**Hand-over after the visit to the hotel group**

They want a self-driving delivery robot that takes snacks, towels and parcels from the lobby to guest rooms, mostly at night when one person is on duty. It calls and rides the lifts alone, over the building's wireless network. It opens only for the right guest and goes back to its dock to charge.

We expect 2,000 a year. It is a middle-priced product.

What they need:
- Payload 10 kg in one closed compartment. A bag of 220 x 220 x 220 mm goes in upright, over an edge at least 550 mm above the floor.
- 0.9 m/s on the level, and eight hours on a charge.
- Fully loaded, it climbs service ramps of 12 degrees, a few metres long, and lift sills of 8 mm from a standstill.
- Doorways are 750 mm wide, and it must turn round in them. Plan size within 600 mm, height below 1.1 m, empty mass below 55 kg.
- A sideways push of 50 N near the top must not tip it.
- The compartment stays locked without power and resists a hand forcing it with 150 N. While closing, it may press on a hand with 30 N at most.
- Whoever it drives toward must be able to see an emergency stop and strike it with a flat hand, up to 150 N. People will also pull up on the edge above the compartment's opening, with 150 N.
- It must notice glass walls and trays left on the floor.
- Guests get a touch screen and spoken prompts.
- Dry indoor floors, carpet and stone. A drink spilt in the compartment must not reach the electrics.

The docks are already installed: two spring contacts, one 18 mm above the other, their middle 110 mm above the floor, 6 A for 24 V batteries.

We assemble in-house. Our usual suppliers cast, machine, weld, mould, form sheet and plastics, extrude, print and build circuit boards, and we buy catalogue parts freely.

---

**What ramps, sills and a night shift ask**

I allow 47 kg for the robot, so 57 kg laden, or 559 N. On 12 degrees the weight pulls back with 559 x sin 12 = 116 N. On tyres of 165 mm that is 116 x 0.0825 / 2 = 4.8 N m a wheel, and about 5.1 with rolling drag. I estimate an average draw of 75 W, so eight hours take 600 Wh.

The other cases are hands: 150 N on the door's rim, on the stop button and under the top cover, and 50 N sideways near the top.

**A round body with the goods on top**

A square body at the 600 mm limit sweeps 849 mm when it turns on the spot, so it cannot turn in a 750 mm doorway. A round one sweeps only its own diameter. I choose 500 mm, which leaves 125 mm each side.

Wheels, battery and motor driver fill the base up to a deck at 215 mm. Boards and computer come next, and the bin's floor lies at 546 mm. That puts the loading lip at 612 mm and the heavy parts low.

**Keeping the drive wheels on the floor**

Two driven wheels on the middle axle let the robot turn on the spot, and four twin-wheel castors hold it upright. With all six wheels rigid, the drive wheels would hang about 17.5 mm clear at the foot of a 12 degree ramp, because the castors' contacts lie 337 mm apart. So the drive wheels need springs, with 20 mm of droop and 18 mm of rise.

A trailing arm is the usual answer. With an arm of 100 mm and a pivot 90 mm up, the 58 N that each wheel pushes with on the ramp would change its load by 58 x 90 / 100 = 52 N. I let each wheel slide upright instead, on two 12 mm hardened rods in ball bushes, so that driving and braking leave its load alone.

Two coil springs a wheel, squeezed 62 mm at 0.75 N/mm, give 93 N. The wheel unit's own 3 kg or so brings the tyre to about 124 N. With rolling drag, the ramp then needs a friction of 124 / 248 = 0.5.

On an 8 mm sill the leading castors carry about half of the 311 N that the tyres do not. They need a push of 0.87 x 155 = 135 N, which is a friction of 0.55 and 5.6 N m a motor.

Soft coils alone would let the body lean, so a rubber spring of 60 N/mm meets each carrier after 2 mm of rise. An oil damper in each carrier slows the droop, so that a hard stop does not nod the body far.

**Hub motors without gears**

Geared motors beside the battery would take the width that it needs. Bought hub motors sit inside the wheels. They give 5 N m rated, 10 N m peak and 180 rpm, and 0.9 m/s needs 104 rpm. The ramp's 5.1 N m lies just above the rating, so the motor's maker must confirm it for the time that a few metres take.

The carriers are sawn from an aluminium extrusion. A tyre load of 350 N, 55 mm outside the rods, bends each of the two rods with at most 9.6 N m, or 57 MPa in 12 mm of solid shaft.

**Plates and posts**

A welded frame would need machining afterwards, to bring the rods parallel. Flat laser-cut plates need only a jig for reaming and tapping. The chassis is 10 mm steel, reamed for the rods' spigots, and its mass lies low. Deck, shelf and top plate are 5 mm aluminium, held apart by turned pillars and 20 x 20 mm profile posts. Brackets are bent steel.

**A door that never leaves the outline**

A hinged leaf for an opening of nearly 300 mm would swing about that far into the guest. I make the door a sector of a drum on a central pivot instead: 106 degrees wide, turning 102 degrees inside the covers. A steel hanger carries it from two ball bearings, and rollers guide its lower rim.

Moving it takes little: spinning up about 0.017 kg m2 to 40 degrees a second in 0.2 s needs 0.06 N m, plus friction. The worm motor's 0.28 N m through 9:1 gives about 2.3 N m after losses. A worm cannot be pushed back, so the pinion sits in a slip clutch set to 0.5 N m. With a tenth lost in the gears, a trapped hand then feels about 0.5 x 9 x 0.9 / 0.193 = 21 N at the rim. The controller can also watch the motor's current, and should then reverse earlier.

A sprung solenoid bolt locks the shut door without power. A forcing hand makes 150 x 0.193 = 29 N m, which is 337 N on the bolt at 86 mm. The latch is rated for 500 N.

**A stop button that faces the traffic**

The button stands on the leading side, 650 mm up. Its head is 8 mm proud of the shell and travels 4 mm, so a flat palm gives the full stroke. Fixed to the shell, it would load a 3 mm moulding and tie a wire to a cover that comes off. A 4 mm steel bracket from the shelf carries it, and the shell only has a funnel round it. A 150 N slap, 114 mm above the foot, gives 107 MPa there.

One contact drops the motor relay. The other cuts the motor driver's enable input and the door drive.

**Covers at 2,000 a year**

Thermoformed covers need cheaper tools, but every screw pad, boss and lap would be bonded in and every edge trimmed. At this volume I mould them. White covers are painted ABS, and the handled black ones PC-ABS. The skirt parts at its widest height, 148 mm, so that each ring leaves its mould along the axis. The bin is one moulded tub, and nylon washers seal its four screws.

**Seeing, charging and wiring**

A lidar looks through a slot low on the leading side. Six sonars in the skirt cover glass, and a camera tilted 30 degrees down looks for trays. The battery holds 24 V x 30 Ah = 720 Wh and charges in about five hours at 6 A. Two nickel-plated brass bars in the skirt meet the dock's contacts.

Motor leads have a slack loop at each carrier. One trunk climbs a post outside the door's sweep and has plugs at all its ends. The display's cable has enough slack to be plugged with the cap held clear.

**Building and servicing it**

The order is chassis, castors, rods and wheel units, then lower skirt, deck and boards. The battery goes in from below. Shelf, bin, top plate, door and its drive follow, then shells and cap. Two magnetic side strips cover the shells' screws along the side seams. The main switch lies behind a magnetic hatch. To change the battery, the robot must be laid down.

**Check against the brief**

- Payload 10 kg: 98 N amid the shelf, between posts 220 mm apart, makes 98 x 0.22 / 4 = 5.4 N m, or 7 MPa in a strip 175 mm wide, where the aluminium stands about 240; to be tested.
- Bag of 220 mm: met; the bin is 245 mm wide, 257 mm deep at the bag's sides and its mouth about 250 mm high.
- Loading edge: met, 612 mm where at least 550 is asked.
- Speed: met by motor speed, 104 of 180 rpm.
- Eight hours: 720 Wh against an estimated 600 without brakes; to be tested with them, and with an aged battery.
- Ramp: continuous torque missed by 2 percent, covered by the peak rating of 10 N m if the maker confirms the time; the friction of 0.5 is to be tested. The robot must take the foot at about 0.25 m/s and descend at 0.4 m/s.
- Sill: to be tested, as it relies on a friction of 0.55. A raised strip needs more, so it is crossed without stopping, and a start against one is missed. Harder coils alone do not cure that. At 150 N a tyre, the leading castors need only 0.87 x 130 / 300 = 0.38 on the sill, and the tyres' own climb 35.4 / 74.5 = 0.48 at any load. But on the ramp the tyres would then lift the empty robot with 300 x 0.173 = 52 N m about its trailing castors. Its weight, 451 N square to the ramp and 96 N along it, holds against that with only 451 x 0.173 - 96 x 0.3 = 49 N m, with the mass centre guessed at 0.3 m, so the leading castors would come off the floor. The coils' force and the castors' places have to be worked out together, for strip and ramp.
- Plan and height: met, at 500 of 600 mm and about 962 of 1,100 mm.
- Mass: 47 of 55 kg is allowed for; it has to be summed, with brakes and bumper.
- Turning in a doorway: met, as it sweeps 500 of 750 mm.
- Sideways push: an estimated 79 N tips it empty; to be tested. At 50 N it heels visibly.
- Locked without power: met once the door is shut. Forcing: 337 of 500 N; to be tested.
- Closing force: 21 N calculated at the rim. But fingers round the edge above the opening meet the door's top 0.124 m from the pivot, with 0.5 x 9 x 0.9 / 0.124 = 33 N, so the limit of 30 N is missed there. The clutch must slip at 0.4 N m, which makes 26 N; to be tested.
- Stop button: reachable with a flat hand; its strength is to be tested. A steady 150 N there makes 150 x 0.65 = 98 N m, against about 461 x 0.173 = 80 N m from the empty robot's weight, and would tip it with the wheels held. Only a short slap is covered, and a strike is what they ask for. With the mass centre guessed at 0.3 m, the body has at least 47 x (0.3² + 0.173²) = 5.6 kg m2 about the castors. A slap of 0.1 s then gives it at most 9.8² / (2 x 5.6) = 9 J, while tipping takes 461 x 0.046 = 21 J, less 3 J that the coils add; to be tested with the wheels held. Whoever leans on the button can still push the robot over. That stays open: the trailing castors must touch the floor well beyond 98 / 461 = 0.21 m back, or the button sit well below 80 / 150 = 0.53 m, worked out with the coils.
- Pulling up above the opening: under 120 N a screw; to be tested. The cover's leading edge only rests on pins and is not meant for lifting.
- Glass, trays and spills: to be tested.
- Screen, speech, wireless and dock contacts: provided; the bars lie 18 mm apart, their middle 110 mm up, on leads for 6 A.
- Opening only for the right guest, riding lifts and finding the dock: not shown; the software has to be written and tried in the building.
- Cost: not costed; to be worked out at 2,000 a year before release.

The wheels have no friction brake. Without power the shorted motors only slow the robot, and it creeps down a ramp, so holding it there is missed. Each wheel needs a brake that springs on without power and holds over 4.8 N m; its current adds to the 75 W, and eight hours leave only 720 / 8 - 75 = 15 W for both, or nothing once the battery has lost (720 - 600) / 720 = 17 percent with age. So the brakes may draw current only while the robot drives, and the battery's size has to be worked out again. The skirt has no bumper, so safety rests on the sensors. A bumper round it must cut the motors like the stop button. With a friction of 0.55 the tyres brake the laden robot with 0.55 x 248 = 136 N, which from 0.9 m/s takes 57 x 0.9² / (2 x 136) = 0.17 m, and the plan limit leaves the bumper 50 mm. So its depth and the speed near people have to be worked out together.

The model that follows has none of these changes yet; all of them must be in it before release.

design.py (build123d, millimetres) builds the pieces and their assembly, and ends with product, the parts list, where each made piece names the folder of its shop programs. Its other words: bodies: what moves as one, the first standing still; joins: how the copies of a body hold; joints: a tree, each at 0 in the pose drawn; stops: copies that meet at the end of a range; couples: gears, screws, belts and cables; followers: pushed along until they touch; rolls: how it runs on the floor; springs: their two ends; order: each copy with the way it comes from, and how far; show: about six seconds of the product at work; along: threaded on before the wire is fixed; bends: pressed aside as the other moves; carries: the load of its use; yearly: how many are made in a year; spec: the ratings, loads, sizes and flows of such a product; drives: what moves each axis; tools: tool points with their payload; harnesses: wires and cables with their ends, holds and runs, cut to length. Part 1 of 4:

FILE: design.py
"""Hotel delivery robot. The door faces +x and stands open; the lidar side, -x, leads in travel."""

import math
from functools import cache

from build123d import *


# ---------------------------------------------------------------- sizes of the skin
WALL = 3
SEAM = 0.3  # half of the gap between two covers
DRAFT, EDGE_BEVEL = 0.6, 8
FAR = 300  # beyond every cover
BASE_R, SKIRT_SEAM_Z = 250, 148
SKIRT_Z, SKIRT_FOOT_R, SKIRT_BELLY, SKIRT_EDGE = 32, 236, (246, 90), 9
SKIRT_FLANGE_R = 204
SKIRT_SCREW_R, SKIRT_BORE_R = 215, 208
SKIRT_HOLE = 5  # for M4, with room for the shrinkage of the skirts and the light ring
RING_Z, RING_LOW_R, RING_TOP_R = 208, 246, 242.5
LED_WALL_R, RING_WALL = 227, 2.5
SONAR_ANGLES, SONAR_W, SONAR_H, SONAR_WALL = (-45, 0, 45, 135, 180, 225), 46, 20, 1.5
SONAR_EYES, SONAR_EYE_D = [(-11, 0), (11, 0)], 16  # sender and receiver
SHELL_Z, SHELL_FOOT_R = 230, 242
WAIST_Z, BODY_R = 570, 208
SILL_Z = 604
LAP_R, LAP_T, LAP_H = BODY_R - WALL - SEAM, 2.4, 5  # tongues that reach behind the next cover
SILL_LAPS, CHEEK_FOOT_LAP, CHEEK_TOP_LAP = [(40, 52), (67, 80)], (54, 59.5), (61, 80)  # degrees from the door's middle
CHEEK_RIBS, CAP_TAB_X = (665, 725, 785), 119
SLOT_Z, SLOT_R, SLOT_DRAFT = 274, 16, 1.5  # the lidar slot: its middle and the radius of its back
SLOT_BACK_X, SLOT_SWEEP = -148, 28.5
SLOT_BEVEL, SLOT_BEVEL_R, SLOT_BEVEL_ARC = (256, 278), 34, 164
SLOT_SCREW_Y, SLOT_SEAT_X = 212, -20
SHIELD_R = 195
MOUTH = [(0, 380), (62, 406), (102, 455), (123, 511), (138, 607), (143, 684), (146, 790), (146, 900)]  # y, z of the opening's inner edge
MOUTH_APEX = Vector(-50, 0, 774)  # the bevel round the opening is a cone from this point
HATCH_Z, HATCH_TOP, HATCH_W, HATCH_R, HATCH_WALL = 384, 446, 142, 86, 2.5
HATCH_FACE_R = SHIELD_R - SEAM  # it never stands proud of the shield
HATCH_SEAT_X, HATCH_LEG_D, HATCH_NOTCH = 179, 8.6, (32, 26)
WELL_X, WELL_WALL = 158, 2.5  # the switch well behind the hatch
STOP_X, STOP_Z = -189, 650  # the stop button stands on the leading side: the face of its yellow plate
FUNNEL_D, FUNNEL_DRAFT, FUNNEL_GAP, FUNNEL_EDGE = 54, 20, 1.5, 4.5  # the front shell's opening round it ends just short of that plate
STRIP_Z, STRIP_L, STRIP_W, STRIP_RISE, STRIP_WALL = 584, 366, 40, 4.2, 1.5
STRIP_PEG_Z, STRIP_PEG_D = (445, 565, 720), 8  # pegs with magnets hold the strips, which pull off for service
MAGNET_D, MAGNET_T = 6, 3
CAP_Z, CAP_SLOPE, CAP_BAND = 921, 12, 48
CAP_ROWS = [(-85, -209, 231, 210), (-48, -208, 223, 209), (-28, -207, 217, 207), (-14, -205, 208, 201), (-4, -201, 197, 193), (0, -196, 189, 187)]  # height, front, rear, half width
DISH_ROWS = [(-7, -170, 163, 161), (-5, -181, 174, 172), (1, -191, 184, 182)]
BROW_TOP, BROW_FOOT, BROW_R, EAR_Z = (124, 1), (167, -100), 24, 831
POD_X, POD_L, POD_W, POD_H, POD_R, POD_FLARE, POD_TILT = -82, 140, 222, 9, 18, 7, 3
GLASS_L, GLASS_W, GLASS_T, GLASS_R = 128, 210, 1.5, 12
LCD_L, LCD_W, LCD_T = 100, 165, 6
GRILLE_X, GRILLE_Z, GRILLE_PITCH, GRILLE_D = -90, -32, 5, 2.5
BIB = [(-215, 735, 0), (-170, 830, 150)]  # x, z and corner radius of the white shell's top edge
VISOR_TOP = 916
SHOULDER_X, SHOULDER_R, CHEEK_X, CHEEK_R, CHEEK_END = -112, 70, 133, 38, (146, 790)
EYE_TOP, EYE_L, EYE_TILT, EYE_W, EYE_FOOT_Z = Vector(-205, 0, 887), 44, 30, 100, 806  # the camera's recess in the visor
DOOR_Z, DOOR_TOP, DOOR_R, DOOR_LEAN, DOOR_SHOULDER = 605, 879, 193, 3, 45
DOOR_HALF, DOOR_TRAVEL = 53, 102
DOOR_TAIL, DOOR_TAIL_H = 17, 20  # the rim runs on between the first rollers
BIN_W, BIN_H, BIN_BACK_X, BIN_CORNER = 245, 320, -110, 20
BIN_LIP_Z, BIN_GAP, BIN_FLARE_X = 612, 2.5, 106  # the bin's lip, its gap to the door, and where its sides flare

# ---------------------------------------------------------------- sizes of the frame
CHASSIS_Z, CHASSIS_T, CHASSIS_R = 80, 10, 234
CHASSIS_TOP = CHASSIS_Z + CHASSIS_T
PLATE_T = 5  # all aluminium plates
DECK_TOP, DECK_R = 215, 223
DECK_Z = DECK_TOP - PLATE_T
PILLAR_D, PILLAR_L, PILLAR_THREAD = 16, DECK_Z - CHASSIS_TOP, 14
POST, POST_L, POST_THREAD, POST_LIP = 20, BIN_H + WALL, 14, 1.8
SHELF_Z = DECK_TOP + POST_L
SHELF_TOP, SHELF_R, SHELF_FRONT_X = SHELF_Z + PLATE_T, 190, -122
CEILING_Z = SHELF_TOP + POST_L
ROOF_Z, ROOF_R, ROOF_REAR_X = CEILING_Z + PLATE_T, 162, 112
PILLARS = [(x, y) for x in (-132, 132) for y in (-146, 146)]
LOWER_POSTS = [(x, y) for x in (-55, 120) for y in (-110, 110)]
UPPER_POSTS = [(x, y) for x in (-50, 50) for y in (-140, 140)]
BIN_SCREWS, WASHER_T = [(x, y) for x in (-85, 85) for y in (-90, 90)], 0.8  # nylon washers keep spills off the boards
THIN, THICK = 2, 4  # steel sheet of brackets, rails and stays; the bend radius is the thickness
RAIL_W, RAIL_Y, RAIL_FOOT_Y, RAIL_BOLT_Y, RAIL_HOLE_X = 36, 204, 170, 179, 10
RAIL_SCREW_Z, STAY_SCREW_Z, STAY_LEAN, SEAM_HOLE = (585, 630, 745), 422, 5, 4.5
STAY_FACE = Vector(0, 210.4, STAY_SCREW_Z)  # where the shells' lowest screws meet the stay
SLOT_BRACKET_Y, SLOT_BRACKET_HOLES = 184, [(20, -9), (20, 9)]
SHIELD_SEAT_X, SHIELD_SCREW_Y, SHIELD_SCREW_Z = 168, 45, 520
SHIELD_BOLTS = [(150, -25), (150, 25)]
BRACE_X, BRACE_Z, BRACE_W, BRACE_HALF = LOWER_POSTS[-1][0] + POST / 2, 420, 56, 74  # a brace between the rear posts backs the switch well
BRACE_BOLTS = [(y, BRACE_Z + z) for _, y in LOWER_POSTS[2:] for z in (-15, 15)]
WELL_SCREWS = [(-20, 400), (20, 400)]
BUTTON_HEEL_X, BUTTON_SLANT, BUTTON_FOOT_W, BUTTON_NECK_W = SHELF_FRONT_X - 6, 50, 60, 40  # the stop button's bracket rises from under the shelf
BUTTON_BOLTS = [(-102, -20), (-102, 20)]
MAST_X, MAST_TOE_X, MAST_BOLTS = -152, -178, [(-169, -58), (-169, 58)]  # the bracket that places the cap and carries visor and speakers
MAST_SEAT, MAST_EAR_Y, MAST_EAR_Z = -12, 152, -39
MAST_RIM_X, MAST_RIM_H, LVDS_X, LVDS_WAY_Y, LVDS_WAY, LVDS_TIE_Y = -19, 10, -104, 44, (16, 36), 74  # its flange is a tray for the display's cable
CAP_PINS = [(POD_X + x, y) for x in (-35, 35) for y in (-94, 94)]
CAP_STAY_X, CAP_STAY_Y, CAP_STAY_Z = 10, 182, -18  # two stays tie the cap to the seam rails
CAP_SCREWS = [(CAP_STAY_X + x, y) for y in (-CAP_STAY_Y, CAP_STAY_Y) for x in (-RAIL_HOLE_X, RAIL_HOLE_X)]
VISOR_SCREW_Y, VISOR_SCREW_Z = 80, 898
TRAY_X, TRAY_Z, TRAY_H, TRAY_W = LOWER_POSTS[0][0] - POST / 2, 390, 180, 240  # the computer's tray on the front posts
TRAY_BOLTS = [(y, TRAY_Z + z) for y in (-110, 110) for z in (-65, 65)]

# ---------------------------------------------------------------- sizes of the running gear
WHEEL_D, WHEEL_W, TRACK = 165, 45, 380
AXLE_Z = WHEEL_D / 2
MOTOR_Y, MOTOR_PCD, MOTOR_PILOT = 158, 36, 16.3  # the hub motor's flange: four M6
# Each wheel slides upright on two rods of its own, so that driving, braking and the other wheel leave its load as it is
BUMP, DROOP = 18, 20  # between the castors, the foot of a 12 degree slope takes 17.5
BUMP_D, BUMP_H, BUMP_GAP = 25, 50, 2  # rubber springs of 60 N/mm meet the carriers as soon as the body heels, or the wheels stand on a sill
DROOP_D, DROOP_T = 24, 3
CARRIER_ENDS, CARRIER_T, CARRIER_Y, CARRIER_FOOT = (-52, 70), 8, 120, 56
CARRIER_Z, CARRIER_TOP = CHASSIS_TOP + DROOP_T + DROOP, 152
GUIDE_X, GUIDE_Y, GUIDE_D, GUIDE_WAY = 36, 135, 12, 13
GUIDE_SEAT, GUIDE_SPIGOT, GUIDE_SPIGOT_L = 9, 8.98, 6  # each rod's spigot stands in a hole of the chassis that is reamed H7 in a jig
GUIDES = [(x, y) for y in (-GUIDE_Y, GUIDE_Y) for x in (-GUIDE_X, GUIDE_X)]
BALL_BUSH_D, BALL_BUSH_L, BALL_BUSH_Z = 21, 57, CARRIER_Z + 4  # LM12LUU
BALL_BUSH_SEAT = BALL_BUSH_D + 0.02  # H7, with retaining compound
SPRING_OD, SPRING_WIRE, SPRING_COILS, SPRING_FREE = 26, 1.8, 10, 111
SEAT_FLANGE, SEAT_D, SEAT_T, SEAT_Z = 28, 21, 3, DECK_Z - 6
SEAT_H = SEAT_Z - BALL_BUSH_Z - BALL_BUSH_L - BUMP  # the seats end the travel when the rubber is squeezed by a third
SPRING_L = SEAT_Z - SEAT_T - CARRIER_TOP
# A damper in each carrier stands on the chassis and slows the droop, so that a hard stop is over before the body has nodded
DAMPER_AT, DAMPER_WAY, DAMPER_THREAD = (60, GUIDE_Y), 13, 20
CASTORS = [(-176, -50), (-176, 50), (161, -86), (161, 86)]  # the leading pair stands far ahead against braking, the trailing pair wide against heeling
CASTOR_ROOM = 50  # the radius that a castor swivels in
BATTERY_L, BATTERY_W, BATTERY_H = 200, 150, 112
BATTERY_STEP = (50, 42, 36)  # two sunk corners keep its plugs inside its outline
BATTERY_Z = CHASSIS_Z - THIN  # with the robot laid down, it comes out through the chassis with its tray and strap
STRAP_W, STRAP_FOOT = 60, 22
PAD_L, PAD_W, PAD_R, PAD_T, PAD_FITTED = 170, 54, 4, 3, 2
STRAP_BOLTS = [(x * (BATTERY_L / 2 + 16), y) for x in (-1, 1) for y in (-18, 18)]
CONTACT_Z, CONTACT_PITCH, CONTACT_W, CONTACT_H = 110, 18, 100, 38
CONTACT_FACE_X, CONTACT_DEPTH, CONTACT_WALL, CONTACT_SCREW_Y = -242, 14, 2.5, 42
BAR_L, BAR_W, BAR_T, BAR_HOLES = 64, 12, 3, 44
SLEEVE_BORE, SLEEVE_D, SLEEVE_FLANGE, SLEEVE_L = 3.2, 6, 9, 4
SLEEVE_NECK = CONTACT_WALL + 0.1  # longer than the wall is thick: bar, sleeve and cable lug are clamped metal on metal
CONTACT_BOLTS = [(-210, -30), (-210, 30)]

# ---------------------------------------------------------------- sizes of the door drive
MODULE, PINION_TEETH, SECTOR_TEETH, BACKLASH = 1, 18, 162, 0.1
PINION_X = -MODULE * (PINION_TEETH + SECTOR_TEETH) / 2
SECTOR_SPAN = (-3, 49)  # its first and last tooth, counted from the pinion with the door open
PINION_Z, PINION_FACE, PINION_BORE = DOOR_TOP - 0.5, 7, 11
# Two disc springs press the pinion on the clutch's collar with 250 N: it slips at 0.5 N m, or 21 N on the door
CLUTCH_D, CLUTCH_TOP, CLUTCH_END, CLUTCH_SCREW_Z = 16, 13, -6, 10
CLUTCH_JOURNAL, CLUTCH_STEP, CLUTCH_M, CLUTCH_THREAD = PINION_BORE - 0.04, 0.5, 10, 5
SHIM_T, DISC_T, DISC_FITTED, CLUTCH_NUT_T = 0.5, 0.5, 0.7, 3
BEARING_OD, HUB_D, HUB_FLANGE, HUB_PILOT, HUB_H, HUB_SEAT, HUB_LIP_D, HUB_PCD = 26, 32, 54, 4, 21, 19, 22, 44
HUB_BORE = BEARING_OD - 0.01  # two 6000 bearings are pressed in
HUB_Z = DOOR_TOP - WALL - HUB_PILOT
HANGER_R, HANGER_T, HANGER_HALF = 144, 3, DOOR_HALF - 1.5  # a steel sector carries the door out to its shoulder
LATCH_ANGLE, LATCH_R, LATCH_L, LATCH_W, LATCH_H, LATCH_HOLES = 215, 92, 30, 22, 21, [(11, -15), (11, 15)]
BOLT_W, BOLT_Z, BOLT_OUT, BOLT_L, BOLT_STROKE = 8, 15, 8, 22, 6
SPINDLE_FOOT, SPINDLE_FOOT_H, SPINDLE_COLLAR, SPINDLE_STEP, SPINDLE_D, SPINDLE_H, SPINDLE_BORE = 24, 3, 14, 4, 10, 19.8, 5.1
BEARING_Z = ROOF_Z + SPINDLE_STEP
GEARBOX_Z = 894
GEARBOX_BOLTS = [(-134, -27), (-134, 9)]
MAGNET_R, MAGNET_ANGLE = 55, 280
REED_ASIDE = 6  # degrees: the magnet's pole stops over one blade, as a reed is dead at its middle
BUFFER_R, BUFFER_D = 120, 15
ROLLER_ANGLES, ROLLER_D, ROLLER_W, ROLLER_SPACER, ROLLER_POST = (62, 120), 10, 4, 8, 50
ROLLER_PLATE_Z = SHELF_TOP + ROLLER_POST
ROLLER_Z = ROLLER_PLATE_Z + PLATE_T + ROLLER_SPACER

# ---------------------------------------------------------------- places of the electrics
BOARD_L, BOARD_W, BOARD_T, BOARD_CORNER, BOARD_LIFT = 124, 88, 1.6, 2, 8
BOARD_HOLES = [(x * (BOARD_L / 2 - 5), y * (BOARD_W / 2 - 5)) for x in (-1, 1) for y in (-1, 1)]
POWER_AT, CONTROL_AT = (80, -50), (80, 50)
LAMP_AT, LAMP_L, LAMP_W, LENS_W, LAMP_HOLES, LAMP_SLOT = (10, -111), 84, 36, 24, [(-37, 0), (37, 0)], (58, 14)
DRIVER_X, DRIVER_L, DRIVER_W, DRIVER_H = 163, 97, 120, 31
DRIVER_HOLES = [(x, y) for x in (-38, 38) for y in (-68, 68)]
PC_W, PC_H, PC_D = 166, 130, 55
PC_HOLES = [(x, y) for x in (-90, 90) for y in (-45, 45)]
LIDAR_X, LIDAR_HOLES = -178, [(0, -20), (0, 20)]
FAN_X = -20
CAMERA_W, CAMERA_H, CAMERA_D, CAMERA_PITCH = 90, 25, 25, 45
CAMERA_BOLTS = [(-147, -18), (-147, 18)]
ANDROID_Z, ANDROID_L, ANDROID_W = 906, 110, 50
ANDROID_HOLES = [(x, y) for x in (-51, 51) for y in (-21, 21)]
AERIAL_Y, AERIAL_Z, AERIAL_L, AERIAL_WAY_Y = 24, 918, 40, 66
MAIN_SWITCH_AT, HATCH_POST_AT, HATCH_LEG_PITCH = (-36, BRACE_Z), (60, 427), 12  # y, z in the well
HATCH_MAGNETS = [(HATCH_POST_AT[0], HATCH_POST_AT[1] + s * HATCH_LEG_PITCH / 2) for s in (-1, 1)]
HATCH_REST = (WELL_X + SEAM, -HATCH_POST_AT[0], HATCH_POST_AT[1])
DECK_WAYS = [(172, -50), (172, 50), (-135, -70), (-135, 70)]
TRUNK_WAY, TRUNK_TIES = (-18, -150), (600, 710, 820)

# The bought twin-wheel swivel castor
CASTOR_D = 65  # wheel diameter
CASTOR_W = 16  # tread width of each wheel
CASTOR_H = CHASSIS_Z  # total height, floor to plate top
CASTOR_PL = 60  # plate length
CASTOR_PW = 50  # plate width
CASTOR_PT = 2  # plate thickness
CASTOR_HX = 48  # bolt holes apart, along the plate's length
CASTOR_HY = 38  # bolt holes apart, along its width
CASTOR_HOLE = 6.2  # bolt hole
CASTOR_OFF = 12  # axle behind the swivel axis
CASTOR_GAP = 8  # between the wheels
CASTOR_AXLE = 6  # axle
CASTOR_T = 2  # thickness of the fork's crown
CASTOR_BLADE = 6  # thickness of its leg, which stands between the wheels
CASTOR_RACE = 40  # diameter of the swivel bearing
CASTOR_RH = 8  # height of the swivel bearing

# The bought oil damper
DAMPER_M = 12  # thread of the tube, pitch 1
DAMPER_L = 70  # tube length
DAMPER_STROKE = 22  # stroke
DAMPER_ROD = 4  # rod diameter
DAMPER_BUTTON = 10  # diameter of the rod's button
DAMPER_BUTTON_H = 4  # height of that button

# The bought worm gear motor
WORM_BOX_L = 46  # gearbox length
WORM_BOX_W = 32  # gearbox width
WORM_BOX_H = 25  # gearbox height
WORM_END = 14.5  # from the shaft to the gearbox's far end
WORM_MOTOR = 24.4  # motor diameter
WORM_MOTOR_L = 31  # motor length
WORM_SHAFT = 6  # output shaft's diameter
WORM_OUT = 14  # shaft beyond the mounting face
WORM_FLAT = 5.5  # shaft across its flat
WORM_FLAT_L = 11  # length of the flat
WORM_BOSS = 10  # diameter of the bush round the shaft
WORM_BOSS_H = 0.8  # height of that bush
WORM_HX = 33  # fixing holes, along the gearbox
WORM_HY = 18  # fixing holes, across
WORM_SCREW = 3  # fixing thread, metric coarse
WORM_DEEP = 5  # depth of the thread

# The bought stop button
LEGEND_D = 60  # its yellow plate's diameter
LEGEND_T = 1  # that plate's thickness
STOP_HOLE = 16.3  # hole in the panel
STOP_D = 16  # threaded body in the hole
STOP_COLLAR = 20  # collar diameter
STOP_COLLAR_H = 5  # collar height
STOP_HEAD = 30  # mushroom head diameter
STOP_HEAD_H = 14  # head height
STOP_RISE = 27  # head's top above the panel
STOP_TRAVEL = 4  # travel to the latch
STOP_PANEL = THICK + LEGEND_T  # panel thickness that it is drawn for
STOP_MAX_PANEL = 6  # thickest panel
STOP_NUT = 20  # fixing ring diameter
STOP_NUT_H = 4  # fixing ring height
STOP_DEEP = 28  # depth behind the panel's front, without solder tabs
STOP_BLOCK_W = 5  # width of one contact block
STOP_BLOCK_L = 11  # length of the contact blocks
STOP_BLOCKS = 2  # contact blocks side by side
STOP_TERM_W = 2.8  # solder tab's width
STOP_TERM_T = 0.5  # solder tab's thickness
STOP_TERM_L = 6  # solder tab's length

# The bought main switch
ROCKER_HOLE = 23  # hole in the panel
ROCKER_BEZEL = 26  # bezel's diameter
ROCKER_LIP = 2.2  # bezel's height above the panel
ROCKER_PANEL_MIN = 2.5  # thinnest panel
ROCKER_PANEL_MAX = 3.5  # thickest panel
ROCKER_DEPTH = 17  # body behind the panel's front, without terminals
ROCKER_BALL = 19.2  # rocker's diameter
ROCKER_TIP = 10  # rocker's tilt to either side
ROCKER_TABS = [(0, -3.5), (0, 3.5)]  # terminals' places
ROCKER_TAB = 6.3  # terminals' width
ROCKER_TAB_T = 0.8  # terminals' thickness
ROCKER_TAB_L = 8  # terminals' length

# The bought loudspeaker
SPEAKER_W = 40  # frame's width, both ways
SPEAKER_DEEP = 18  # depth behind the flange
SPEAKER_CUT = 37  # cut-out
SPEAKER_PITCH = 33  # between the screw holes, both ways
SPEAKER_HOLE = 3.2  # screw hole
SPEAKER_TRAY = 8  # basket depth
SPEAKER_MAG = 30  # magnet diameter
SPEAKER_MAG_T = 6  # magnet thickness
SPEAKER_MAG_ID = 14  # magnet's hole
SPEAKER_PLATE = 2  # thickness of each steel plate at the magnet

# The bought fan
FAN_S = 60  # side of the square frame
FAN_T = 15  # depth of the frame
FAN_P = 50  # pitch of the four screw holes
FAN_HOLE = 4.3  # screw hole
FAN_FL = 7.5  # thickness of each of the two flanges
FAN_BORE = 57  # air duct's inner diameter
FAN_HUB = 29  # rotor hub's diameter
FAN_BLADES = 7  # blades
FAN_ARMS = 3  # struts that hold the motor
FAN_ARM = 2.4  # depth of the struts
FAN_WIRE = 1.2  # lead's outer diameter

# The bought ring lug M3
LUG_D = 6.6  # the ring's outer diameter
LUG_T = 0.8  # sheet thickness
LUG_L = 14  # from the hole to the barrel's end
LUG_BARREL = 4  # barrel diameter
LUG_BARREL_L = 9  # barrel length

# The bought circlip DIN 471
CIRCLIP_T = 1  # ring thickness
CIRCLIP_LUG = 3.3  # height of the lugs, across the ring
CIRCLIP_B = 1.8  # ring's width opposite the gap
CIRCLIP_HOLE = 1.7  # plier holes
CIRCLIP_WIDE = 3.4  # width of a lug, along the ring
CIRCLIP_GROOVE = 11.5  # groove diameter
CIRCLIP_GROOVE_W = 1.1  # groove width
CIRCLIP_GAP = 3.3  # gap between the lugs, fitted

# The bought grommet
GROMMET_HOLE = 30  # hole in the panel
GROMMET_T = PLATE_T  # panel thickness
GROMMET_BORE = 24  # bore, for the cable
GROMMET_OD = 34  # flange diameter
GROMMET_F = 2.2  # flange thickness, each side
GROMMET_H = GROMMET_T + 2 * GROMMET_F  # height over all


# ---------------------------------------------------------------- planes and shared features
UP = (Align.CENTER, Align.CENTER, Align.MIN)
DOWN = (Align.CENTER, Align.CENTER, Align.MAX)
SIDES = (-1, 1)


def tan(degrees):
    return math.tan(math.radians(degrees))


def polar(r, degrees):
    return r * math.cos(math.radians(degrees)), r * math.sin(math.radians(degrees))


def shifted(points, by):
    return [(x + by[0], y + by[1]) for x, y in points]


def turned(points, degrees):
    return [tuple(Vector(p).rotate(Axis.Z, degrees))[: len(p)] for p in points]


CAP = Pos(0, 0, CAP_Z) * Rot(0, CAP_SLOPE, 0)
POD = Plane(Pos(POD_X, 0, POD_H) * Rot(0, -POD_TILT, 0))  # the pod's top, in the cap's frame
EYE_WAY = Vector(-1, 0, 0).rotate(Axis.Y, -EYE_TILT)  # the camera looks ahead and down
EYE_DOWN = EYE_WAY.rotate(Axis.Y, -90)
CAMERA = Plane(EYE_TOP + EYE_DOWN * (EYE_L / 2) - EYE_WAY * (WALL + 0.5 + CAMERA_D), (0, -1, 0), EYE_WAY)  # the camera's back
STAY = Plane(STAY_FACE, (1, 0, 0), Vector(0, 1, 0).rotate(Axis.X, STAY_LEAN))
SKIRT_SCREWS = [polar(SKIRT_SCREW_R, a) for a in range(0, 360, 60)]
HUB_SCREWS = [polar(HUB_PCD / 2, a) for a in range(0, 360, 60)]
DOOR_SCREWS = [polar(108, a) for a in (-46, 0, 46)] + [polar(42, a) for a in (-35, 35)]
LATCH = Plane(Rot(0, 0, LATCH_ANGLE) * Pos(LATCH_R, 0, ROOF_Z))
STRIP_MAGNETS = [Vector(0, max(RAIL_Y, STAY_FACE.Y - (z - MAGNET_D / 2 - STAY_SCREW_Z) * tan(STAY_LEAN)), z) for z in STRIP_PEG_Z]  # on stay and rail
BUFFER_ASIDE = math.degrees(math.asin(BUFFER_D / 2 / BUFFER_R))
BUFFERS = [polar(BUFFER_R, DOOR_TRAVEL + DOOR_HALF + BUFFER_ASIDE), polar(BUFFER_R, -DOOR_HALF - BUFFER_ASIDE)]
ROLLERS = [polar(r, a) for a in ROLLER_ANGLES for r in (DOOR_R - WALL - ROLLER_D / 2 - 0.3, DOOR_R + ROLLER_D / 2 + 0.3)]
ROLLER_POSTS = [polar(175, 68), polar(162, 90), polar(175, 114)]
REEDS = [Rot(0, 0, a) * Pos(MAGNET_R, 0, ROOF_Z) for a in (MAGNET_ANGLE + REED_ASIDE, MAGNET_ANGLE - DOOR_TRAVEL - REED_ASIDE)]
REED_HOLES = [(-8, -7), (-8, 7)]


def outline(corners):
    """A face through corners (x, y), or (x, y, radius) where the corner is rounded."""
    with BuildSketch() as sketch:
        with BuildLine():
            Polyline([c[:2] for c in corners], close=True)
        make_face()
        for x, y, radius in (c for c in corners if len(c) > 2 and c[2]):
            fillet(sketch.vertices().sort_by_distance((x, y, 0))[0], radius)
    return sketch.sketch


def lathed(corners, arc=360, start=0):
    """The solid that an outline of (r, z) corners sweeps about z."""
    with BuildPart() as solid:
        revolve(Rot(0, 0, start) * (Plane.XZ * outline(corners)), Axis.Z, arc)
    return solid.part


def across(corners, half=FAR, plane=Plane.XZ):
    """An outline drawn to both sides of a plane; as a rule a side view, drawn along y."""
    with BuildPart() as solid:
        extrude(plane.offset(-half) * outline(corners), 2 * half, dir=plane.z_dir)
    return solid.part


def span(x=(-FAR, FAR), y=(-FAR, FAR), z=(0, 1000)):
    """A box between limits."""
    return Solid.make_box(x[1] - x[0], y[1] - y[0], z[1] - z[0], Plane((x[0], y[0], z[0])))


def peg(at, way, d, length, draft=0.0):
    """A round boss or core pin, d across at its start, that widens by its draft."""
    plane = Plane(at, z_dir=way)
    return Solid.make_cone(d / 2, d / 2 + length * tan(draft), length, plane) if draft else Solid.make_cylinder(d / 2, length, plane)


def bent(plane, line, t, width):
    """Sheet of thickness t along a middle line in the plane, with an inner radius of t at each bend."""
    points = [Vector(p) for p in line]
    ways = [(b - a).normalized() for a, b in zip(points, points[1:])]
    faces = []
    for side in SIDES:
        corners = []
        for p, before, after in zip(points, ways[:1] + ways, ways + ways[-1:]):
            q = p + (before + after).rotate(Axis.Z, 90) * (side * t / 2 / (1 + before.dot(after)))
            turn = before.cross(after).Z * side
            corners.append((q.X, q.Y, 0 if abs(turn) < 1e-6 else t if turn > 0 else 2 * t))
        faces.append(corners)
    return across(faces[0] + faces[1][::-1], width / 2, plane)


def drill(points, d, plane=Plane.XY, depth=20):
    """Holes in the part that is being built, reaching depth to both sides of the plane."""
    with Locations(*[plane.location * Pos(*p) for p in points]):
        Cylinder(d / 2, 2 * depth, mode=Mode.SUBTRACT)


def countersink(points, z, screw):
    """Through holes from a face at height z, sunk for ISO 10642 screws."""
    with Locations(*[(*p, z) for p in points]):
        CounterSinkHole({3: 3.4, 4: 4.5, 5: 5.5}[screw] / 2, 1.12 * screw, counter_sink_angle=90)


# ---------------------------------------------------------------- the skin, from which the covers are cut
FLARE_R = ((WAIST_Z - SHELL_Z) ** 2 + (SHELL_FOOT_R - BODY_R) ** 2) / (2 * (SHELL_FOOT_R - BODY_R))


def body_r(z, inset=0.0):
    """The body's radius: upright above the waist, one arc below it."""
    return BODY_R + FLARE_R - math.sqrt((FLARE_R + inset) ** 2 - min(z - WAIST_Z, 0) ** 2)


@cache
def body(inset=0.0):
    low, middle, top = SHELL_Z - 20, (SHELL_Z + WAIST_Z) / 2, CAP_Z + 20
    with BuildPart() as solid:
        with BuildSketch(Plane.YZ):
            with BuildLine():
                ThreePointArc(*[(body_r(z, inset), z) for z in (low, middle, WAIST_Z)])
                Polyline((BODY_R - inset, WAIST_Z), (BODY_R - inset, top), (0, top), (0, low), (body_r(low, inset), low))
            make_face()
        revolve(axis=Axis.Z)
    return solid.part


def above_edge(z, r, way=1):
    """All above a shell's level edge, or below it with way = -1. Outside r the edge is bevelled for draft"""
    end = z + way * CAP_Z
    return lathed([(0, z), (r, z), (FAR, z + way * (FAR - r) * tan(EDGE_BEVEL)), (FAR, end), (0, end)], start=90)


def band_z(x):
    """The height of the cap's lower edge."""
    return CAP_Z - CAP_BAND / math.cos(math.radians(CAP_SLOPE)) - x * tan(CAP_SLOPE)


def white_zone(lift, bib=True):
    """All that lies under the line between the white shells and the black cap and visor; without the bib, under the cap."""
    front = [(-FAR, BIB[0][1]), *BIB, (SHOULDER_X, band_z(SHOULDER_X), SHOULDER_R)] if bib else [(-FAR, band_z(-FAR))]
    corners = [(-FAR, 0), *front, (CHEEK_X, band_z(CHEEK_X), CHEEK_R), CHEEK_END, (FAR, CHEEK_END[1]), (FAR, 0)]
    return across([(c[0], c[1] + lift, *c[2:]) for c in corners])


@cache
def mouth(inset=0.0):
    """The cone that opens the door side and leaves the bevel round door and shield."""
    edge = [Vector(math.sqrt(SHIELD_R**2 - y * y), y, z) for y, z in [(-y, z) for y, z in MOUTH[:0:-1]] + MOUTH]
    rims = []
    for x in (100, BASE_R + 10):
        points = [MOUTH_APEX + (p - MOUTH_APEX) * ((x - MOUTH_APEX.X) / (p.X - MOUTH_APEX.X)) - Vector(1.4 * inset, 0, 0) for p in edge]
        rims.append(Wire([Edge.make_spline(points), Edge.make_line(points[-1], points[0])]))
    return Solid.make_loft(rims, ruled=True)


@cache
def rear_room(less=0.0):
    """The room behind the door side's shells and their bevel."""
    with BuildPart() as room:
        add(body(WALL - less))
        add(mouth(WALL - less), mode=Mode.SUBTRACT)
        with Locations((0, 0, SHELL_Z)):
            Cylinder(SHIELD_R + less, CAP_Z - SHELL_Z, rotation=(0, 0, 90), align=UP)
    return room.part


@cache
def rear_skin():
    with BuildPart() as skin:
        add(body())
        add(span(x=(SEAM, FAR)), mode=Mode.INTERSECT)
        add(Pos(1.2, 0) * above_edge(SHELL_Z, SHELL_FOOT_R - WALL + SEAM), mode=Mode.INTERSECT)  # a land for the gate stays in the middle
        add(white_zone(-SEAM), mode=Mode.INTERSECT)
        add(mouth(), mode=Mode.SUBTRACT)
        add(rear_room(), mode=Mode.SUBTRACT)
    return skin.part


def seam_seats(x_side, heights, y_sides=SIDES):
    """The planes at which a shell is screwed to rails and stays; z points outward."""
    seats = [STAY if z == STAY_SCREW_Z else Plane((0, RAIL_Y, z), (1, 0, 0), (0, 1, 0)) for z in heights]
    return [Plane((x_side * RAIL_HOLE_X, s * p.origin.Y, p.origin.Z), (x_side, 0, 0), (0, s * p.z_dir.Y, p.z_dir.Z)) for s in y_sides for p in seats]


def seam_pads(seats):
    """Flat pads inside a shell, for its screws"""
    edge = 1 - RAIL_HOLE_X
    return [across([(edge, -6.5), (edge + 24, -7.5), (edge + 24, 7.5), (edge, 6.5)], 1, Plane(seat.offset(1.07).location * Rot(0, DRAFT, 0))) for seat in seats]


def with_seam_holes(moulding, seats):
    with BuildPart() as shell:
        add(moulding)
        for seat in seats:
            drill([(0, 0)], SEAM_HOLE, seat)
    return shell.part


def hoop_rib(z, start, arc):
    """A level rib inside a shell"""
    r = body_r(z, WALL)
    return lathed([(r + 1, z - 1), (r + 1, z + 1), (r - 7, z + 0.6), (r - 7, z - 0.6)], arc, start)


def peg_notches():
    """The side strips' pegs pass through the seams"""
    return [peg((0, s * SHIELD_R, z), (0, s, 0), STRIP_PEG_D + 0.8, 30) for s in SIDES for z in STRIP_PEG_Z]


def on_side(solid, side):
    """A solid of the right side, on this side."""
    return solid if side > 0 else solid.mirror(Plane.XZ)


def lap_room(angles, less=0.0):
    """All that lies outside a tongue's inner face. Toward the door its root runs out along x, so that it leaves the mould."""
    r = LAP_R - LAP_T + less
    x, y = polar(r, angles[0])
    with BuildPart() as room:
        add(lathed([(r, WAIST_Z), (2 * FAR, WAIST_Z), (2 * FAR, CAP_Z), (r, CAP_Z)], angles[1] - less))
        add(across([(0, y - x * tan(2)), (x + FAR, y + FAR * tan(2)), (x + FAR, FAR), (0, FAR)], CAP_Z, Plane.XY), mode=Mode.INTERSECT)
    return room.part


def sill_lap(angles, way):
    """A tongue across the sill's seam: up from the rear shell, or with way = -1 down from a cheek"""
    rows = [(LAP_R + 1, -LAP_H), (LAP_R + 1, -1), (LAP_R + SEAM, -SEAM), (LAP_R, 0), (LAP_R, LAP_H - 1.5), (LAP_R - 1, LAP_H - 0.3), (LAP_R - LAP_T - 1, LAP_H), (LAP_R - LAP_T - 1, 0.5 - LAP_H)]
    with BuildPart() as tongue:
        add(lathed([(r, SILL_Z + way * z) for r, z in rows], 90))
        add(lap_room(angles), mode=Mode.INTERSECT)
        add(lathed([(r, SILL_Z + way * z) for r, z in ((LAP_R - 4, 0), (BODY_R, -2), (BODY_R, LAP_H), (LAP_R - 4, LAP_H))], angles[0] + 0.5), mode=Mode.SUBTRACT)  # a square end
        for jamb in (mouth(WALL / 2), mouth(WALL + 1) & span(z=(SILL_Z - SEAM, CAP_Z))):
            add(jamb, mode=Mode.SUBTRACT)
    return tongue.part


def rim_band(low, high):
    """The layer between two heights over the cap's lower edge."""
    return CAP * span(x=(-FAR, 2 * FAR), z=(low - CAP_BAND, high - CAP_BAND))


def top_lap():
    """A cheek's lip behind the cap's rim"""
    with BuildPart() as lip:
        Cylinder(LAP_R + 1, CAP_Z, rotation=(0, 0, 180), align=UP)
        add(white_zone(-SEAM), mode=Mode.INTERSECT)
        add(lathed([(0, 0), (LAP_R, 0), (LAP_R, CAP_Z), (0, CAP_Z)], 90, CHEEK_TOP_LAP[0] + 0.5))
        add(rim_band(-LAP_H - 1, LAP_H), mode=Mode.INTERSECT)
        add(lap_room(CHEEK_TOP_LAP), mode=Mode.INTERSECT)
    return lip.part


@cache
def lidar_slot(grow=0.0):
    """The slot's room: a wedge with a round back, swept back to both sides of the lidar."""
    r, reach = SLOT_R + grow, FAR
    dx, dz = polar(r, 90 - SLOT_DRAFT)
    with BuildPart() as slot:
        with BuildSketch(Plane.XZ.shift_origin((SLOT_BACK_X - SLOT_R, 0, SLOT_Z))):
            with BuildLine():
                ThreePointArc((dx, -dz), (r, 0), (dx, dz))
                Polyline((dx, dz), (dx - reach, dz + reach * tan(SLOT_DRAFT)), (dx - reach, -dz - reach * tan(SLOT_DRAFT)), (dx, -dz))
            make_face()
        extrude(amount=FAR, dir=(*polar(1, 90 - SLOT_SWEEP), 0))
        mirror(about=Plane.XZ)
    return slot.part


@cache
def slot_bevel(grow=0.0):
    """The shallow flute round the slot's rim, with round ends."""
    r = SLOT_BEVEL_R + grow
    with BuildPart() as flute:
        with BuildSketch(Plane.XZ.rotated((0, 0, 180 - SLOT_BEVEL_ARC / 2))):
            with Locations(SLOT_BEVEL):
                Circle(r)
        revolve(axis=Axis.Z, revolution_arc=SLOT_BEVEL_ARC)
        for s in SIDES:
            with Locations(Rot(0, 0, 180 + s * SLOT_BEVEL_ARC / 2) * Pos(SLOT_BEVEL[0], 0, SLOT_BEVEL[1]) * Rot(-s * 90, 0, 0)):
                Sphere(r, arc_size1=0, align=UP)
    return flute.part


def lidar_notch():
    """The lidar's head comes through the slot's floor and back."""
    return across([(LIDAR_X - 25, -24, 23), (SLOT_BACK_X + 30, -25.5), (SLOT_BACK_X + 30, 25.5), (LIDAR_X - 25, 24, 23)], 19, Plane.XY.offset(SLOT_Z - 6))


def slot_bosses(less=0.0):
    return [peg((SLOT_SEAT_X - less, s * SLOT_SCREW_Y, SLOT_Z), (-1, 0, 0), 13 - 2 * less, 20, 1) for s in SIDES]


def front_body(inset=0.0):
    """The body with the funnel that gives fingers room round the stop button's head"""
    with BuildPart() as solid:
        add(body(inset))
        add(peg((STOP_X - FUNNEL_GAP, 0, STOP_Z), (-1, 0, 0), FUNNEL_D + 2 * inset, STOP_RISE, FUNNEL_DRAFT), mode=Mode.SUBTRACT)
        fillet(solid.edges(Select.LAST).filter_by(GeomType.BSPLINE), FUNNEL_EDGE - inset)
    return solid.part


def front_room(less=0.0):
    """The room behind the front shell."""
    with BuildPart() as room:
        add(front_body(WALL - less))
        for solid in (lidar_slot(WALL - less), slot_bevel(WALL - less), *slot_bosses(less)):
            add(solid, mode=Mode.SUBTRACT)
    return room.part


FRONT_SEATS = seam_seats(-1, (STAY_SCREW_Z, *RAIL_SCREW_Z))
REAR_SEATS = seam_seats(1, (STAY_SCREW_Z, RAIL_SCREW_Z[0]))
CHEEK_SEATS = {s: seam_seats(1, RAIL_SCREW_Z[1:], (s,)) for s in SIDES}


def front_moulding():
    with BuildPart() as shell:
        add(front_body())
        add(span(x=(-FAR, -SEAM)), mode=Mode.INTERSECT)
        add(above_edge(SHELL_Z, SHELL_FOOT_R - WALL + SEAM), mode=Mode.INTERSECT)
        add(white_zone(-SEAM), mode=Mode.INTERSECT)
        for solid in (lidar_slot(), slot_bevel(), front_room(), lidar_notch()):
            add(solid, mode=Mode.SUBTRACT)
        for s in SIDES:
            add(peg((SLOT_SEAT_X - WALL, s * SLOT_SCREW_Y, SLOT_Z), (-1, 0, 0), 8.4, 20, 1), mode=Mode.SUBTRACT)
        drill([(s * SLOT_SCREW_Y, SLOT_Z) for s in SIDES], 4.5, Plane.YZ.offset(SLOT_SEAT_X), 5)
        add([hoop_rib(z, 120, 120) for z in (350, 460, 560, 690)])
        add(seam_pads(FRONT_SEATS))
        add(peg_notches(), mode=Mode.SUBTRACT)
    return shell.part


def make_front_shell():
    return with_seam_holes(front_moulding(), FRONT_SEATS)


def rear_moulding():
    with BuildPart() as shell:
        add(rear_skin())
        add(above_edge(SILL_Z - SEAM, BODY_R - WALL + SEAM, -1), mode=Mode.INTERSECT)
        add([hoop_rib(z, -60, 120) for z in (260, 315)])
        add([on_side(sill_lap(angles, 1), s) for angles in SILL_LAPS for s in SIDES])
        add(seam_pads(REAR_SEATS))
        add(peg_notches(), mode=Mode.SUBTRACT)
    return shell.part


def make_rear_shell():
    return with_seam_holes(rear_moulding(), REAR_SEATS)


def cheek_moulding(side):
    with BuildPart() as ribs:
        add([hoop_rib(z, 40, 36) for z in CHEEK_RIBS])
        add(mouth(WALL / 2), mode=Mode.SUBTRACT)
    with BuildPart() as cheek:
        add(rear_skin())
        add(span(y=sorted((0, side * FAR))), mode=Mode.INTERSECT)
        add(above_edge(SILL_Z + SEAM, BODY_R - WALL + SEAM), mode=Mode.INTERSECT)
        add([on_side(solid, side) for solid in (ribs.part, sill_lap(CHEEK_FOOT_LAP, -1), top_lap())])
        add(seam_pads(CHEEK_SEATS[side]))
        add(peg_notches(), mode=Mode.SUBTRACT)
    return cheek.part


def make_left_cheek():
    return with_seam_holes(cheek_moulding(-1), CHEEK_SEATS[-1])


def make_right_cheek():
    return with_seam_holes(cheek_moulding(1), CHEEK_SEATS[1])


def strip_blank(inset):
    """The strip's outline, drawn through the shell with draft."""
    with BuildPart() as blank:
        for y, less in ((BODY_R - 4, 0), (BODY_R + 16, 2)):
            with BuildSketch(Plane((0, y, STRIP_Z), (0, 0, 1), (0, 1, 0))):
                SlotOverall(STRIP_L - less - 2 * inset, STRIP_W - less - 2 * inset)
        loft()
    return blank.part


def make_side_strip():
    with BuildPart() as hollow:
        add(strip_blank(STRIP_WALL + 1))
        add(body(STRIP_WALL - STRIP_RISE).rotate(Axis.Z, 90), mode=Mode.INTERSECT)
    with BuildPart() as strip:
        add(strip_blank(0))
        add(body(-STRIP_RISE).rotate(Axis.Z, 90), mode=Mode.INTERSECT)
        add(body().rotate(Axis.Z, 90), mode=Mode.SUBTRACT)
        add(hollow.part, mode=Mode.SUBTRACT)  # room for the screw heads
        for at in STRIP_MAGNETS:
            add(peg(at + (0, 0.5, 0), (0, 1, 0), STRIP_PEG_D, 7, DRAFT))
            add([peg(at, (0, 1, 0), MAGNET_D + 0.1, MAGNET_T), peg(at, (0, 1, 0), MAGNET_D - 0.6, 6.6, -DRAFT)], mode=Mode.SUBTRACT)
    return strip.part


def hatch_outline(grow):
    with BuildSketch() as sketch:
        with Locations((0, HATCH_Z + HATCH_R)):
            Circle(HATCH_R + grow)
        with Locations((0, HATCH_TOP + grow)):
            RectangleRounded(HATCH_W + 2 * grow, 2 * HATCH_R, 20 + grow, align=(Align.CENTER, Align.MAX), mode=Mode.INTERSECT)
        fillet(sketch.vertices().group_by(Axis.Y)[0], 8 + grow)
    return sketch.sketch


def well(grow, floor_x):
    """The switch well's room, with draft."""
    with BuildPart() as room:
        loft([Plane.YZ.offset(floor_x) * hatch_outline(grow - 1), Plane.YZ.offset(SHIELD_R + 2) * hatch_outline(grow)])
    return room.part


def shield_room(less=0.0):
    """The room behind the shield."""
    with BuildPart() as room:
        Cylinder(SHIELD_R - WALL + less, CAP_Z, rotation=(0, 0, 90), align=UP)
        add(well(WELL_WALL - less, WELL_X - WELL_WALL + less), mode=Mode.SUBTRACT)
    return room.part


def magnet_post(x, width):
    """The oval post in the well that carries the hatch's two magnets"""
    with BuildPart() as post:
        for at, wide in ((x, width), (x - HATCH_SEAT_X + WELL_X, width + 0.8)):
            with BuildSketch(Plane.YZ.offset(at)):
                with Locations(HATCH_POST_AT):
                    SlotCenterToCenter(HATCH_LEG_PITCH, wide, rotation=90)
        loft()
    return post.part


def post_core():
    """That post is cored from behind."""
    return magnet_post(HATCH_SEAT_X - MAGNET_T - 2, 6)


def make_shield():
    edge = [(y + 5 * bool(y), z - 7) for y, z in MOUTH[:-2]]  # it reaches behind the bevel
    with BuildPart() as shield:
        with BuildSketch(Plane.YZ):
            with BuildLine():
                rim = Spline([(-y, z) for y, z in edge[:0:-1]] + edge)
                Line(rim @ 1, rim @ 0)
            make_face()
        extrude(amount=FAR, dir=(1, 0, 0))
        add(span(z=(0, SILL_Z - 1)), mode=Mode.INTERSECT)
        add(shield_room(), mode=Mode.SUBTRACT)
        for s in SIDES:  # screw bosses
            seat = (SHIELD_SEAT_X, s * SHIELD_SCREW_Y, SHIELD_SCREW_Z)
            add(peg(seat, (1, 0, 0), 8.4, 25, DRAFT))
            add(peg(seat, (1, 0, 0), 3.5, 18, -DRAFT), mode=Mode.SUBTRACT)
        Cylinder(SHIELD_R, CAP_Z, rotation=(0, 0, 90), align=UP, mode=Mode.INTERSECT)
        add(well(0, WELL_X), mode=Mode.SUBTRACT)
        floor = Plane.YZ.offset(WELL_X)
        drill([MAIN_SWITCH_AT], ROCKER_HOLE, floor, 5)
        drill(WELL_SCREWS, 5, floor, 5)  # for the brace
        add(magnet_post(HATCH_SEAT_X, 10))
        for at in HATCH_MAGNETS:
            add(peg((HATCH_SEAT_X, *at), (-1, 0, 0), MAGNET_D + 0.1, MAGNET_T), mode=Mode.SUBTRACT)
        add(peg((HATCH_SEAT_X, *HATCH_POST_AT), (-1, 0, 0), 3, MAGNET_T, -1), mode=Mode.SUBTRACT)
        add(post_core(), mode=Mode.SUBTRACT)
    return shield.part

def hatch_bores():
    """The magnets' pockets, and the hollow of the rest."""
    return [*[peg((HATCH_SEAT_X, *at), (1, 0, 0), MAGNET_D + 0.1, MAGNET_T) for at in HATCH_MAGNETS], peg(HATCH_REST, (1, 0, 0), HATCH_LEG_D - 3, 24, -DRAFT)]


def make_hatch():
    """The main switch's cover: two magnets hold one end, and a rest backs the other."""
    with BuildPart() as hatch:
        extrude(Plane.YZ * hatch_outline(-1), FAR, dir=(1, 0, 0))
        Cylinder(HATCH_FACE_R - HATCH_WALL, CAP_Z, rotation=(0, 0, 90), align=UP, mode=Mode.SUBTRACT)
        for at in HATCH_MAGNETS:  # legs that carry the magnets
            add(peg((HATCH_SEAT_X, *at), (1, 0, 0), HATCH_LEG_D, 10, DRAFT))
        add(peg(HATCH_REST, (1, 0, 0), HATCH_LEG_D, 30, DRAFT))
        add(hatch_bores(), mode=Mode.SUBTRACT)
        with BuildSketch(Plane.YZ):  # a notch for a fingertip
            with Locations((0, HATCH_Z)):
                SlotOverall(*HATCH_NOTCH)
        extrude(amount=FAR, mode=Mode.SUBTRACT)
        Cylinder(HATCH_FACE_R, CAP_Z, rotation=(0, 0, 90), align=UP, mode=Mode.INTERSECT)
    return hatch.part


def eye_recess(grow=0.0):
    """The recess whose roof holds the camera's window."""
    root = EYE_TOP + EYE_DOWN * EYE_L
    floor = (Vector(-BODY_R, 0, EYE_FOOT_Z) - root).normalized()
    root += Vector(grow / math.cos(math.radians(EYE_TILT)), 0, 0)
    half = EYE_W / 2 + grow
    with BuildPart() as recess:
        add(across([((p := root - EYE_DOWN * 80).X, p.Z), (root.X, root.Z, 4 + grow), ((q := root + floor * 80).X, q.Z)]))
        add(across([(-170, 2 - half), (-170, half - 2), (-230, half + 1), (-230, -half - 1)], 1000, Plane.XY), mode=Mode.INTERSECT)
    return recess.part


def visor_body(inset=0.0):
    """The body's top, which flares out to the cap's overhang."""
    r, low, flare, top = BODY_R - inset, BIB[0][1] - 20, CAP_Z - 55, CAP_Z + 10
    with BuildPart() as solid:
        with BuildSketch(Plane.XZ):
            with BuildLine():
                TangentArc((r, flare), (r + 9, top), tangent=(0, 1))
                Polyline((r + 9, top), (0, top), (0, low), (r, low), (r, flare))
            make_face()
        revolve(axis=Axis.Z)
        add(eye_recess(inset), mode=Mode.SUBTRACT)
    return solid.part


def make_visor():
    with BuildPart() as room:
        add(visor_body(WALL))
        add([peg((MAST_X, s * VISOR_SCREW_Y, VISOR_SCREW_Z), (-1, 0, 0), 8.4, 50, DRAFT) for s in SIDES], mode=Mode.SUBTRACT)  # screw bosses
    with BuildPart() as visor:
        add(visor_body())
        add(span(x=(-FAR, SHOULDER_X + 22), z=(0, VISOR_TOP)), mode=Mode.INTERSECT)
        add(white_zone(-SEAM, bib=False), mode=Mode.INTERSECT)
        add(white_zone(SEAM), mode=Mode.SUBTRACT)
        add(room.part, mode=Mode.SUBTRACT)
        for d, depth in ((4.9, 24), (3.8, 39)):
            add([peg((MAST_X, s * VISOR_SCREW_Y, VISOR_SCREW_Z), (-1, 0, 0), d, depth, -DRAFT) for s in SIDES], mode=Mode.SUBTRACT)
        with BuildSketch(Plane.YZ):
            with Locations((0, (EYE_TOP + EYE_DOWN * (EYE_L / 2)).Z)):
                SlotOverall(CAMERA_W - 8, 18)
        extrude(amount=-FAR, mode=Mode.SUBTRACT)
    return visor.part


def ovals(rows):
    """A loft through ellipses: height, front, rear, half width."""
    with BuildPart() as solid:
        for z, front, rear, half in rows:
            with BuildSketch(Plane.XY.offset(z)):
                with Locations(((front + rear) / 2, 0)):
                    Ellipse((rear - front) / 2, half)
        loft()
    return solid.part


@cache
def cap_body(inset=0.0):
    """The cap with its dished top, its brow over the door and the screen's pod, in the cap's own sloping frame."""
    sink = (1, 0, 0.2, 0.4, 0.7, 1)  # how far each row of the inside lies under that of the outside, in walls
    with BuildPart() as cap:
        add(ovals([(z - inset * k, front + inset * side, rear - inset * side, half - inset * side) for (z, front, rear, half), k, side in zip(CAP_ROWS, sink, (1, 1, 1, 0.9, 0.7, 0.5))]))
        add(ovals([(z - inset, front - inset / 3, rear + inset / 3, half + inset / 3) for z, front, rear, half in DISH_ROWS]), mode=Mode.SUBTRACT)
        add(across([(-FAR, BROW_FOOT[1]), (-FAR, BROW_TOP[1] - inset), (BROW_TOP[0] - 0.7 * inset, BROW_TOP[1] - inset, BROW_R - inset), (BROW_FOOT[0] - 1.1 * inset, BROW_FOOT[1])]), mode=Mode.INTERSECT)
        for plane, flare in ((Plane((POD_X, 0, DISH_ROWS[0][0] - 1 - inset)), POD_FLARE - 0.7 * inset), (POD.offset(-1.35 * inset), -0.6 * inset)):
            with BuildSketch(plane):
                RectangleRounded(POD_L + 2 * flare, POD_W + 2 * flare, POD_R + flare)
        loft()
        if not inset:
            fillet(cap.edges().group_by(Axis.Z)[-1], 3)
    return cap.part


def drum_corners(inset, low=DOOR_Z, bore=0.0):
    """The section of the drum that the door is a sector of."""
    lean = DOOR_LEAN / (DOOR_TOP - DOOR_Z)
    return [(bore, low), (DOOR_R - inset + lean * (DOOR_Z - low), low), (DOOR_R - DOOR_LEAN - inset, DOOR_TOP - inset, DOOR_SHOULDER - inset), (bore, DOOR_TOP - inset)]


GRILLE = [(GRILLE_X + GRILLE_PITCH * (k - (6 - abs(row)) / 2), GRILLE_Z + 4.5 * row) for row in range(-2, 3) for k in range(7 - abs(row))]


def cap_trims():
    """What is cut from the cap's underside: the white shells, the tips of its ears, and the door's way."""
    return [CAP.inverse() * solid for solid in (white_zone(SEAM, bib=False), span(z=(0, EAR_Z)), lathed(drum_corners(-2.5), start=180))]


def cap_wells(less=0.0):
    return [peg((*at, MAST_SEAT + less), (0, 0, 1), 12.5 - 2 * less, POD_H + (at[0] - POD_X) * tan(POD_TILT) - MAST_SEAT - 2.5, 1) for at in CAP_PINS]


def cap_tabs():
    """Two ribs that reach down behind the cheeks at the jambs"""
    y = math.sqrt(LAP_R**2 - (CAP * Pos(CAP_TAB_X + 1, 0, -CAP_BAND)).position.X ** 2)
    tip, top = -CAP_BAND - LAP_H - 2, DISH_ROWS[0][0] - WALL - 2
    with BuildPart() as tab:
        add(across([(y - 10, top), (y - 9, tip), (y - 1, tip), (y, -CAP_BAND), (y + 5, 1 - CAP_BAND), (y + 5, top)], 2, Plane.YZ.offset(CAP_TAB_X)))
        add(across(shifted([(-0.7, tip), (0.7, tip), (1.2, top), (-1.2, top)], (CAP_TAB_X, 0))), mode=Mode.INTERSECT)
        add(cap_body(WALL / 2), mode=Mode.INTERSECT)
    return [on_side(tab.part, s) for s in SIDES]


def make_cap():
    with BuildPart() as cap:
        add(cap_body())
        for solid in (cap_body(WALL), *cap_trims()):
            add(solid, mode=Mode.SUBTRACT)
        add(cap_tabs())
        add(cap_wells())  # cored posts under the glass, pinned to the bracket
        add([peg((*at, MAST_SEAT + 2.5), (0, 0, 1), 8.4, 30, 1) for at in CAP_PINS], mode=Mode.SUBTRACT)
        add([peg((*at, MAST_SEAT), (0, 0, -1), 5, 4, -8) for at in CAP_PINS])
        for at in CAP_SCREWS:  # bosses for the stays
            add(peg((*at, CAP_STAY_Z), (0, 0, 1), 8.4, SEAM - WALL - CAP_STAY_Z, DRAFT))
            add(peg((*at, CAP_STAY_Z), (0, 0, 1), 3.5, 13, -DRAFT), mode=Mode.SUBTRACT)
        with BuildSketch(POD):
            RectangleRounded(GLASS_L + 2, GLASS_W + 2, GLASS_R + 1)
        extrude(amount=-GLASS_T, mode=Mode.SUBTRACT)
        with BuildSketch(Plane((POD_X, 0, POD_H))):
            RectangleRounded(LCD_L + 3, LCD_W + 3, 2)
        extrude(amount=POD_H, both=True, mode=Mode.SUBTRACT)
        drill(GRILLE, GRILLE_D, Plane.XZ, FAR)
    return cap.part


def make_door():
    with BuildPart() as door:
        add(lathed(drum_corners(0, bore=HUB_FLANGE / 2 + SEAM), 2 * DOOR_HALF, -DOOR_HALF))
        lean = DOOR_LEAN * DOOR_TAIL_H / (DOOR_TOP - DOOR_Z)
        add(lathed([(DOOR_R - 10, DOOR_Z), (DOOR_R, DOOR_Z), (DOOR_R - lean, DOOR_Z + DOOR_TAIL_H), (DOOR_R - 10, DOOR_Z + DOOR_TAIL_H)], DOOR_TAIL, DOOR_HALF))
        add(lathed(drum_corners(WALL), start=180), mode=Mode.SUBTRACT)
        drill(DOOR_SCREWS, 3.4, Plane.XY.offset(DOOR_TOP))
    return door.part


def tub(inset, reach=DOOR_R - 2 * WALL - BIN_GAP - 0.5):
    """The bin from outside, or from inside at inset = WALL. Its sides flare out toward the jambs."""
    grow = WALL - inset + POST_L * tan(DRAFT)
    x, y = BIN_FLARE_X - grow * tan(22.5), BIN_W / 2 + grow
    half = [(BIN_BACK_X - grow, y, BIN_CORNER + grow), (x, y, 9 - grow), (x + FAR, y + FAR, 0)]
    with BuildPart() as solid:
        with BuildSketch(Plane((0, 0, CEILING_Z + inset), (1, 0, 0), (0, 0, -1))):
            add(outline([(x, -y, r) for x, y, r in half] + half[::-1]))
            Circle(reach + grow, mode=Mode.INTERSECT)
        extrude(amount=POST_L, taper=DRAFT)
        fillet(solid.edges().group_by(Axis.Z)[0], 8 - inset)
    return solid.part


def bin_mouth(less=0.0):
    """What is cut from the bin's round wall, above its lip."""
    with BuildPart() as room:
        add(tub(WALL - less, BODY_R))
        add(span(z=(BIN_LIP_Z - less, CAP_Z)), mode=Mode.INTERSECT)
    return room.part


def make_bin_liner():
    with BuildPart() as liner:
        add(tub(0))
        add(lathed(drum_corners(WALL + BIN_GAP, SHELF_Z), start=180), mode=Mode.INTERSECT)
        for room in (bin_mouth(), tub(WALL)):
            add(room, mode=Mode.SUBTRACT)
        add(span(z=(0, CEILING_Z - 2 * SEAM)), mode=Mode.INTERSECT)
        drill(BIN_SCREWS, 4.5, Plane.XY.offset(SHELF_TOP))
    return liner.part


@cache
def bowl(inset=0.0):
    """The lower skirt's body."""
    low, top = SKIRT_Z + inset, SKIRT_SEAM_Z
    with BuildPart() as solid:
        with BuildSketch(Plane.YZ) as section:
            with BuildLine():
                ThreePointArc((SKIRT_FOOT_R - 0.8 * inset, low), (SKIRT_BELLY[0] - inset, SKIRT_BELLY[1]), (BASE_R - inset, top))
                Polyline((BASE_R - inset, top), (0, top), (0, low), (SKIRT_FOOT_R - 0.8 * inset, low))
            make_face()
            fillet(section.vertices().sort_by_distance((SKIRT_FOOT_R, low, 0))[0], SKIRT_EDGE - inset)
        revolve(axis=Axis.Z)
    return solid.part


def sonar_notches():
    """Each skirt has one half of the six windows."""
    with BuildPart() as windows:
        with BuildSketch(*[Plane.YZ.rotated((0, 0, a)).offset(BASE_R - 12) for a in SONAR_ANGLES]):
            with Locations((0, SKIRT_SEAM_Z)):
                SlotOverall(SONAR_W + 0.1, SONAR_H + 0.1)
        extrude(amount=20)
    return windows.part


def skirt_bosses(less=0.0):
    return [peg((*at, CHASSIS_Z - less), (0, 0, -1), 14 - 2 * less, CHASSIS_Z - SKIRT_Z - 1, 1.5) for at in SKIRT_SCREWS]
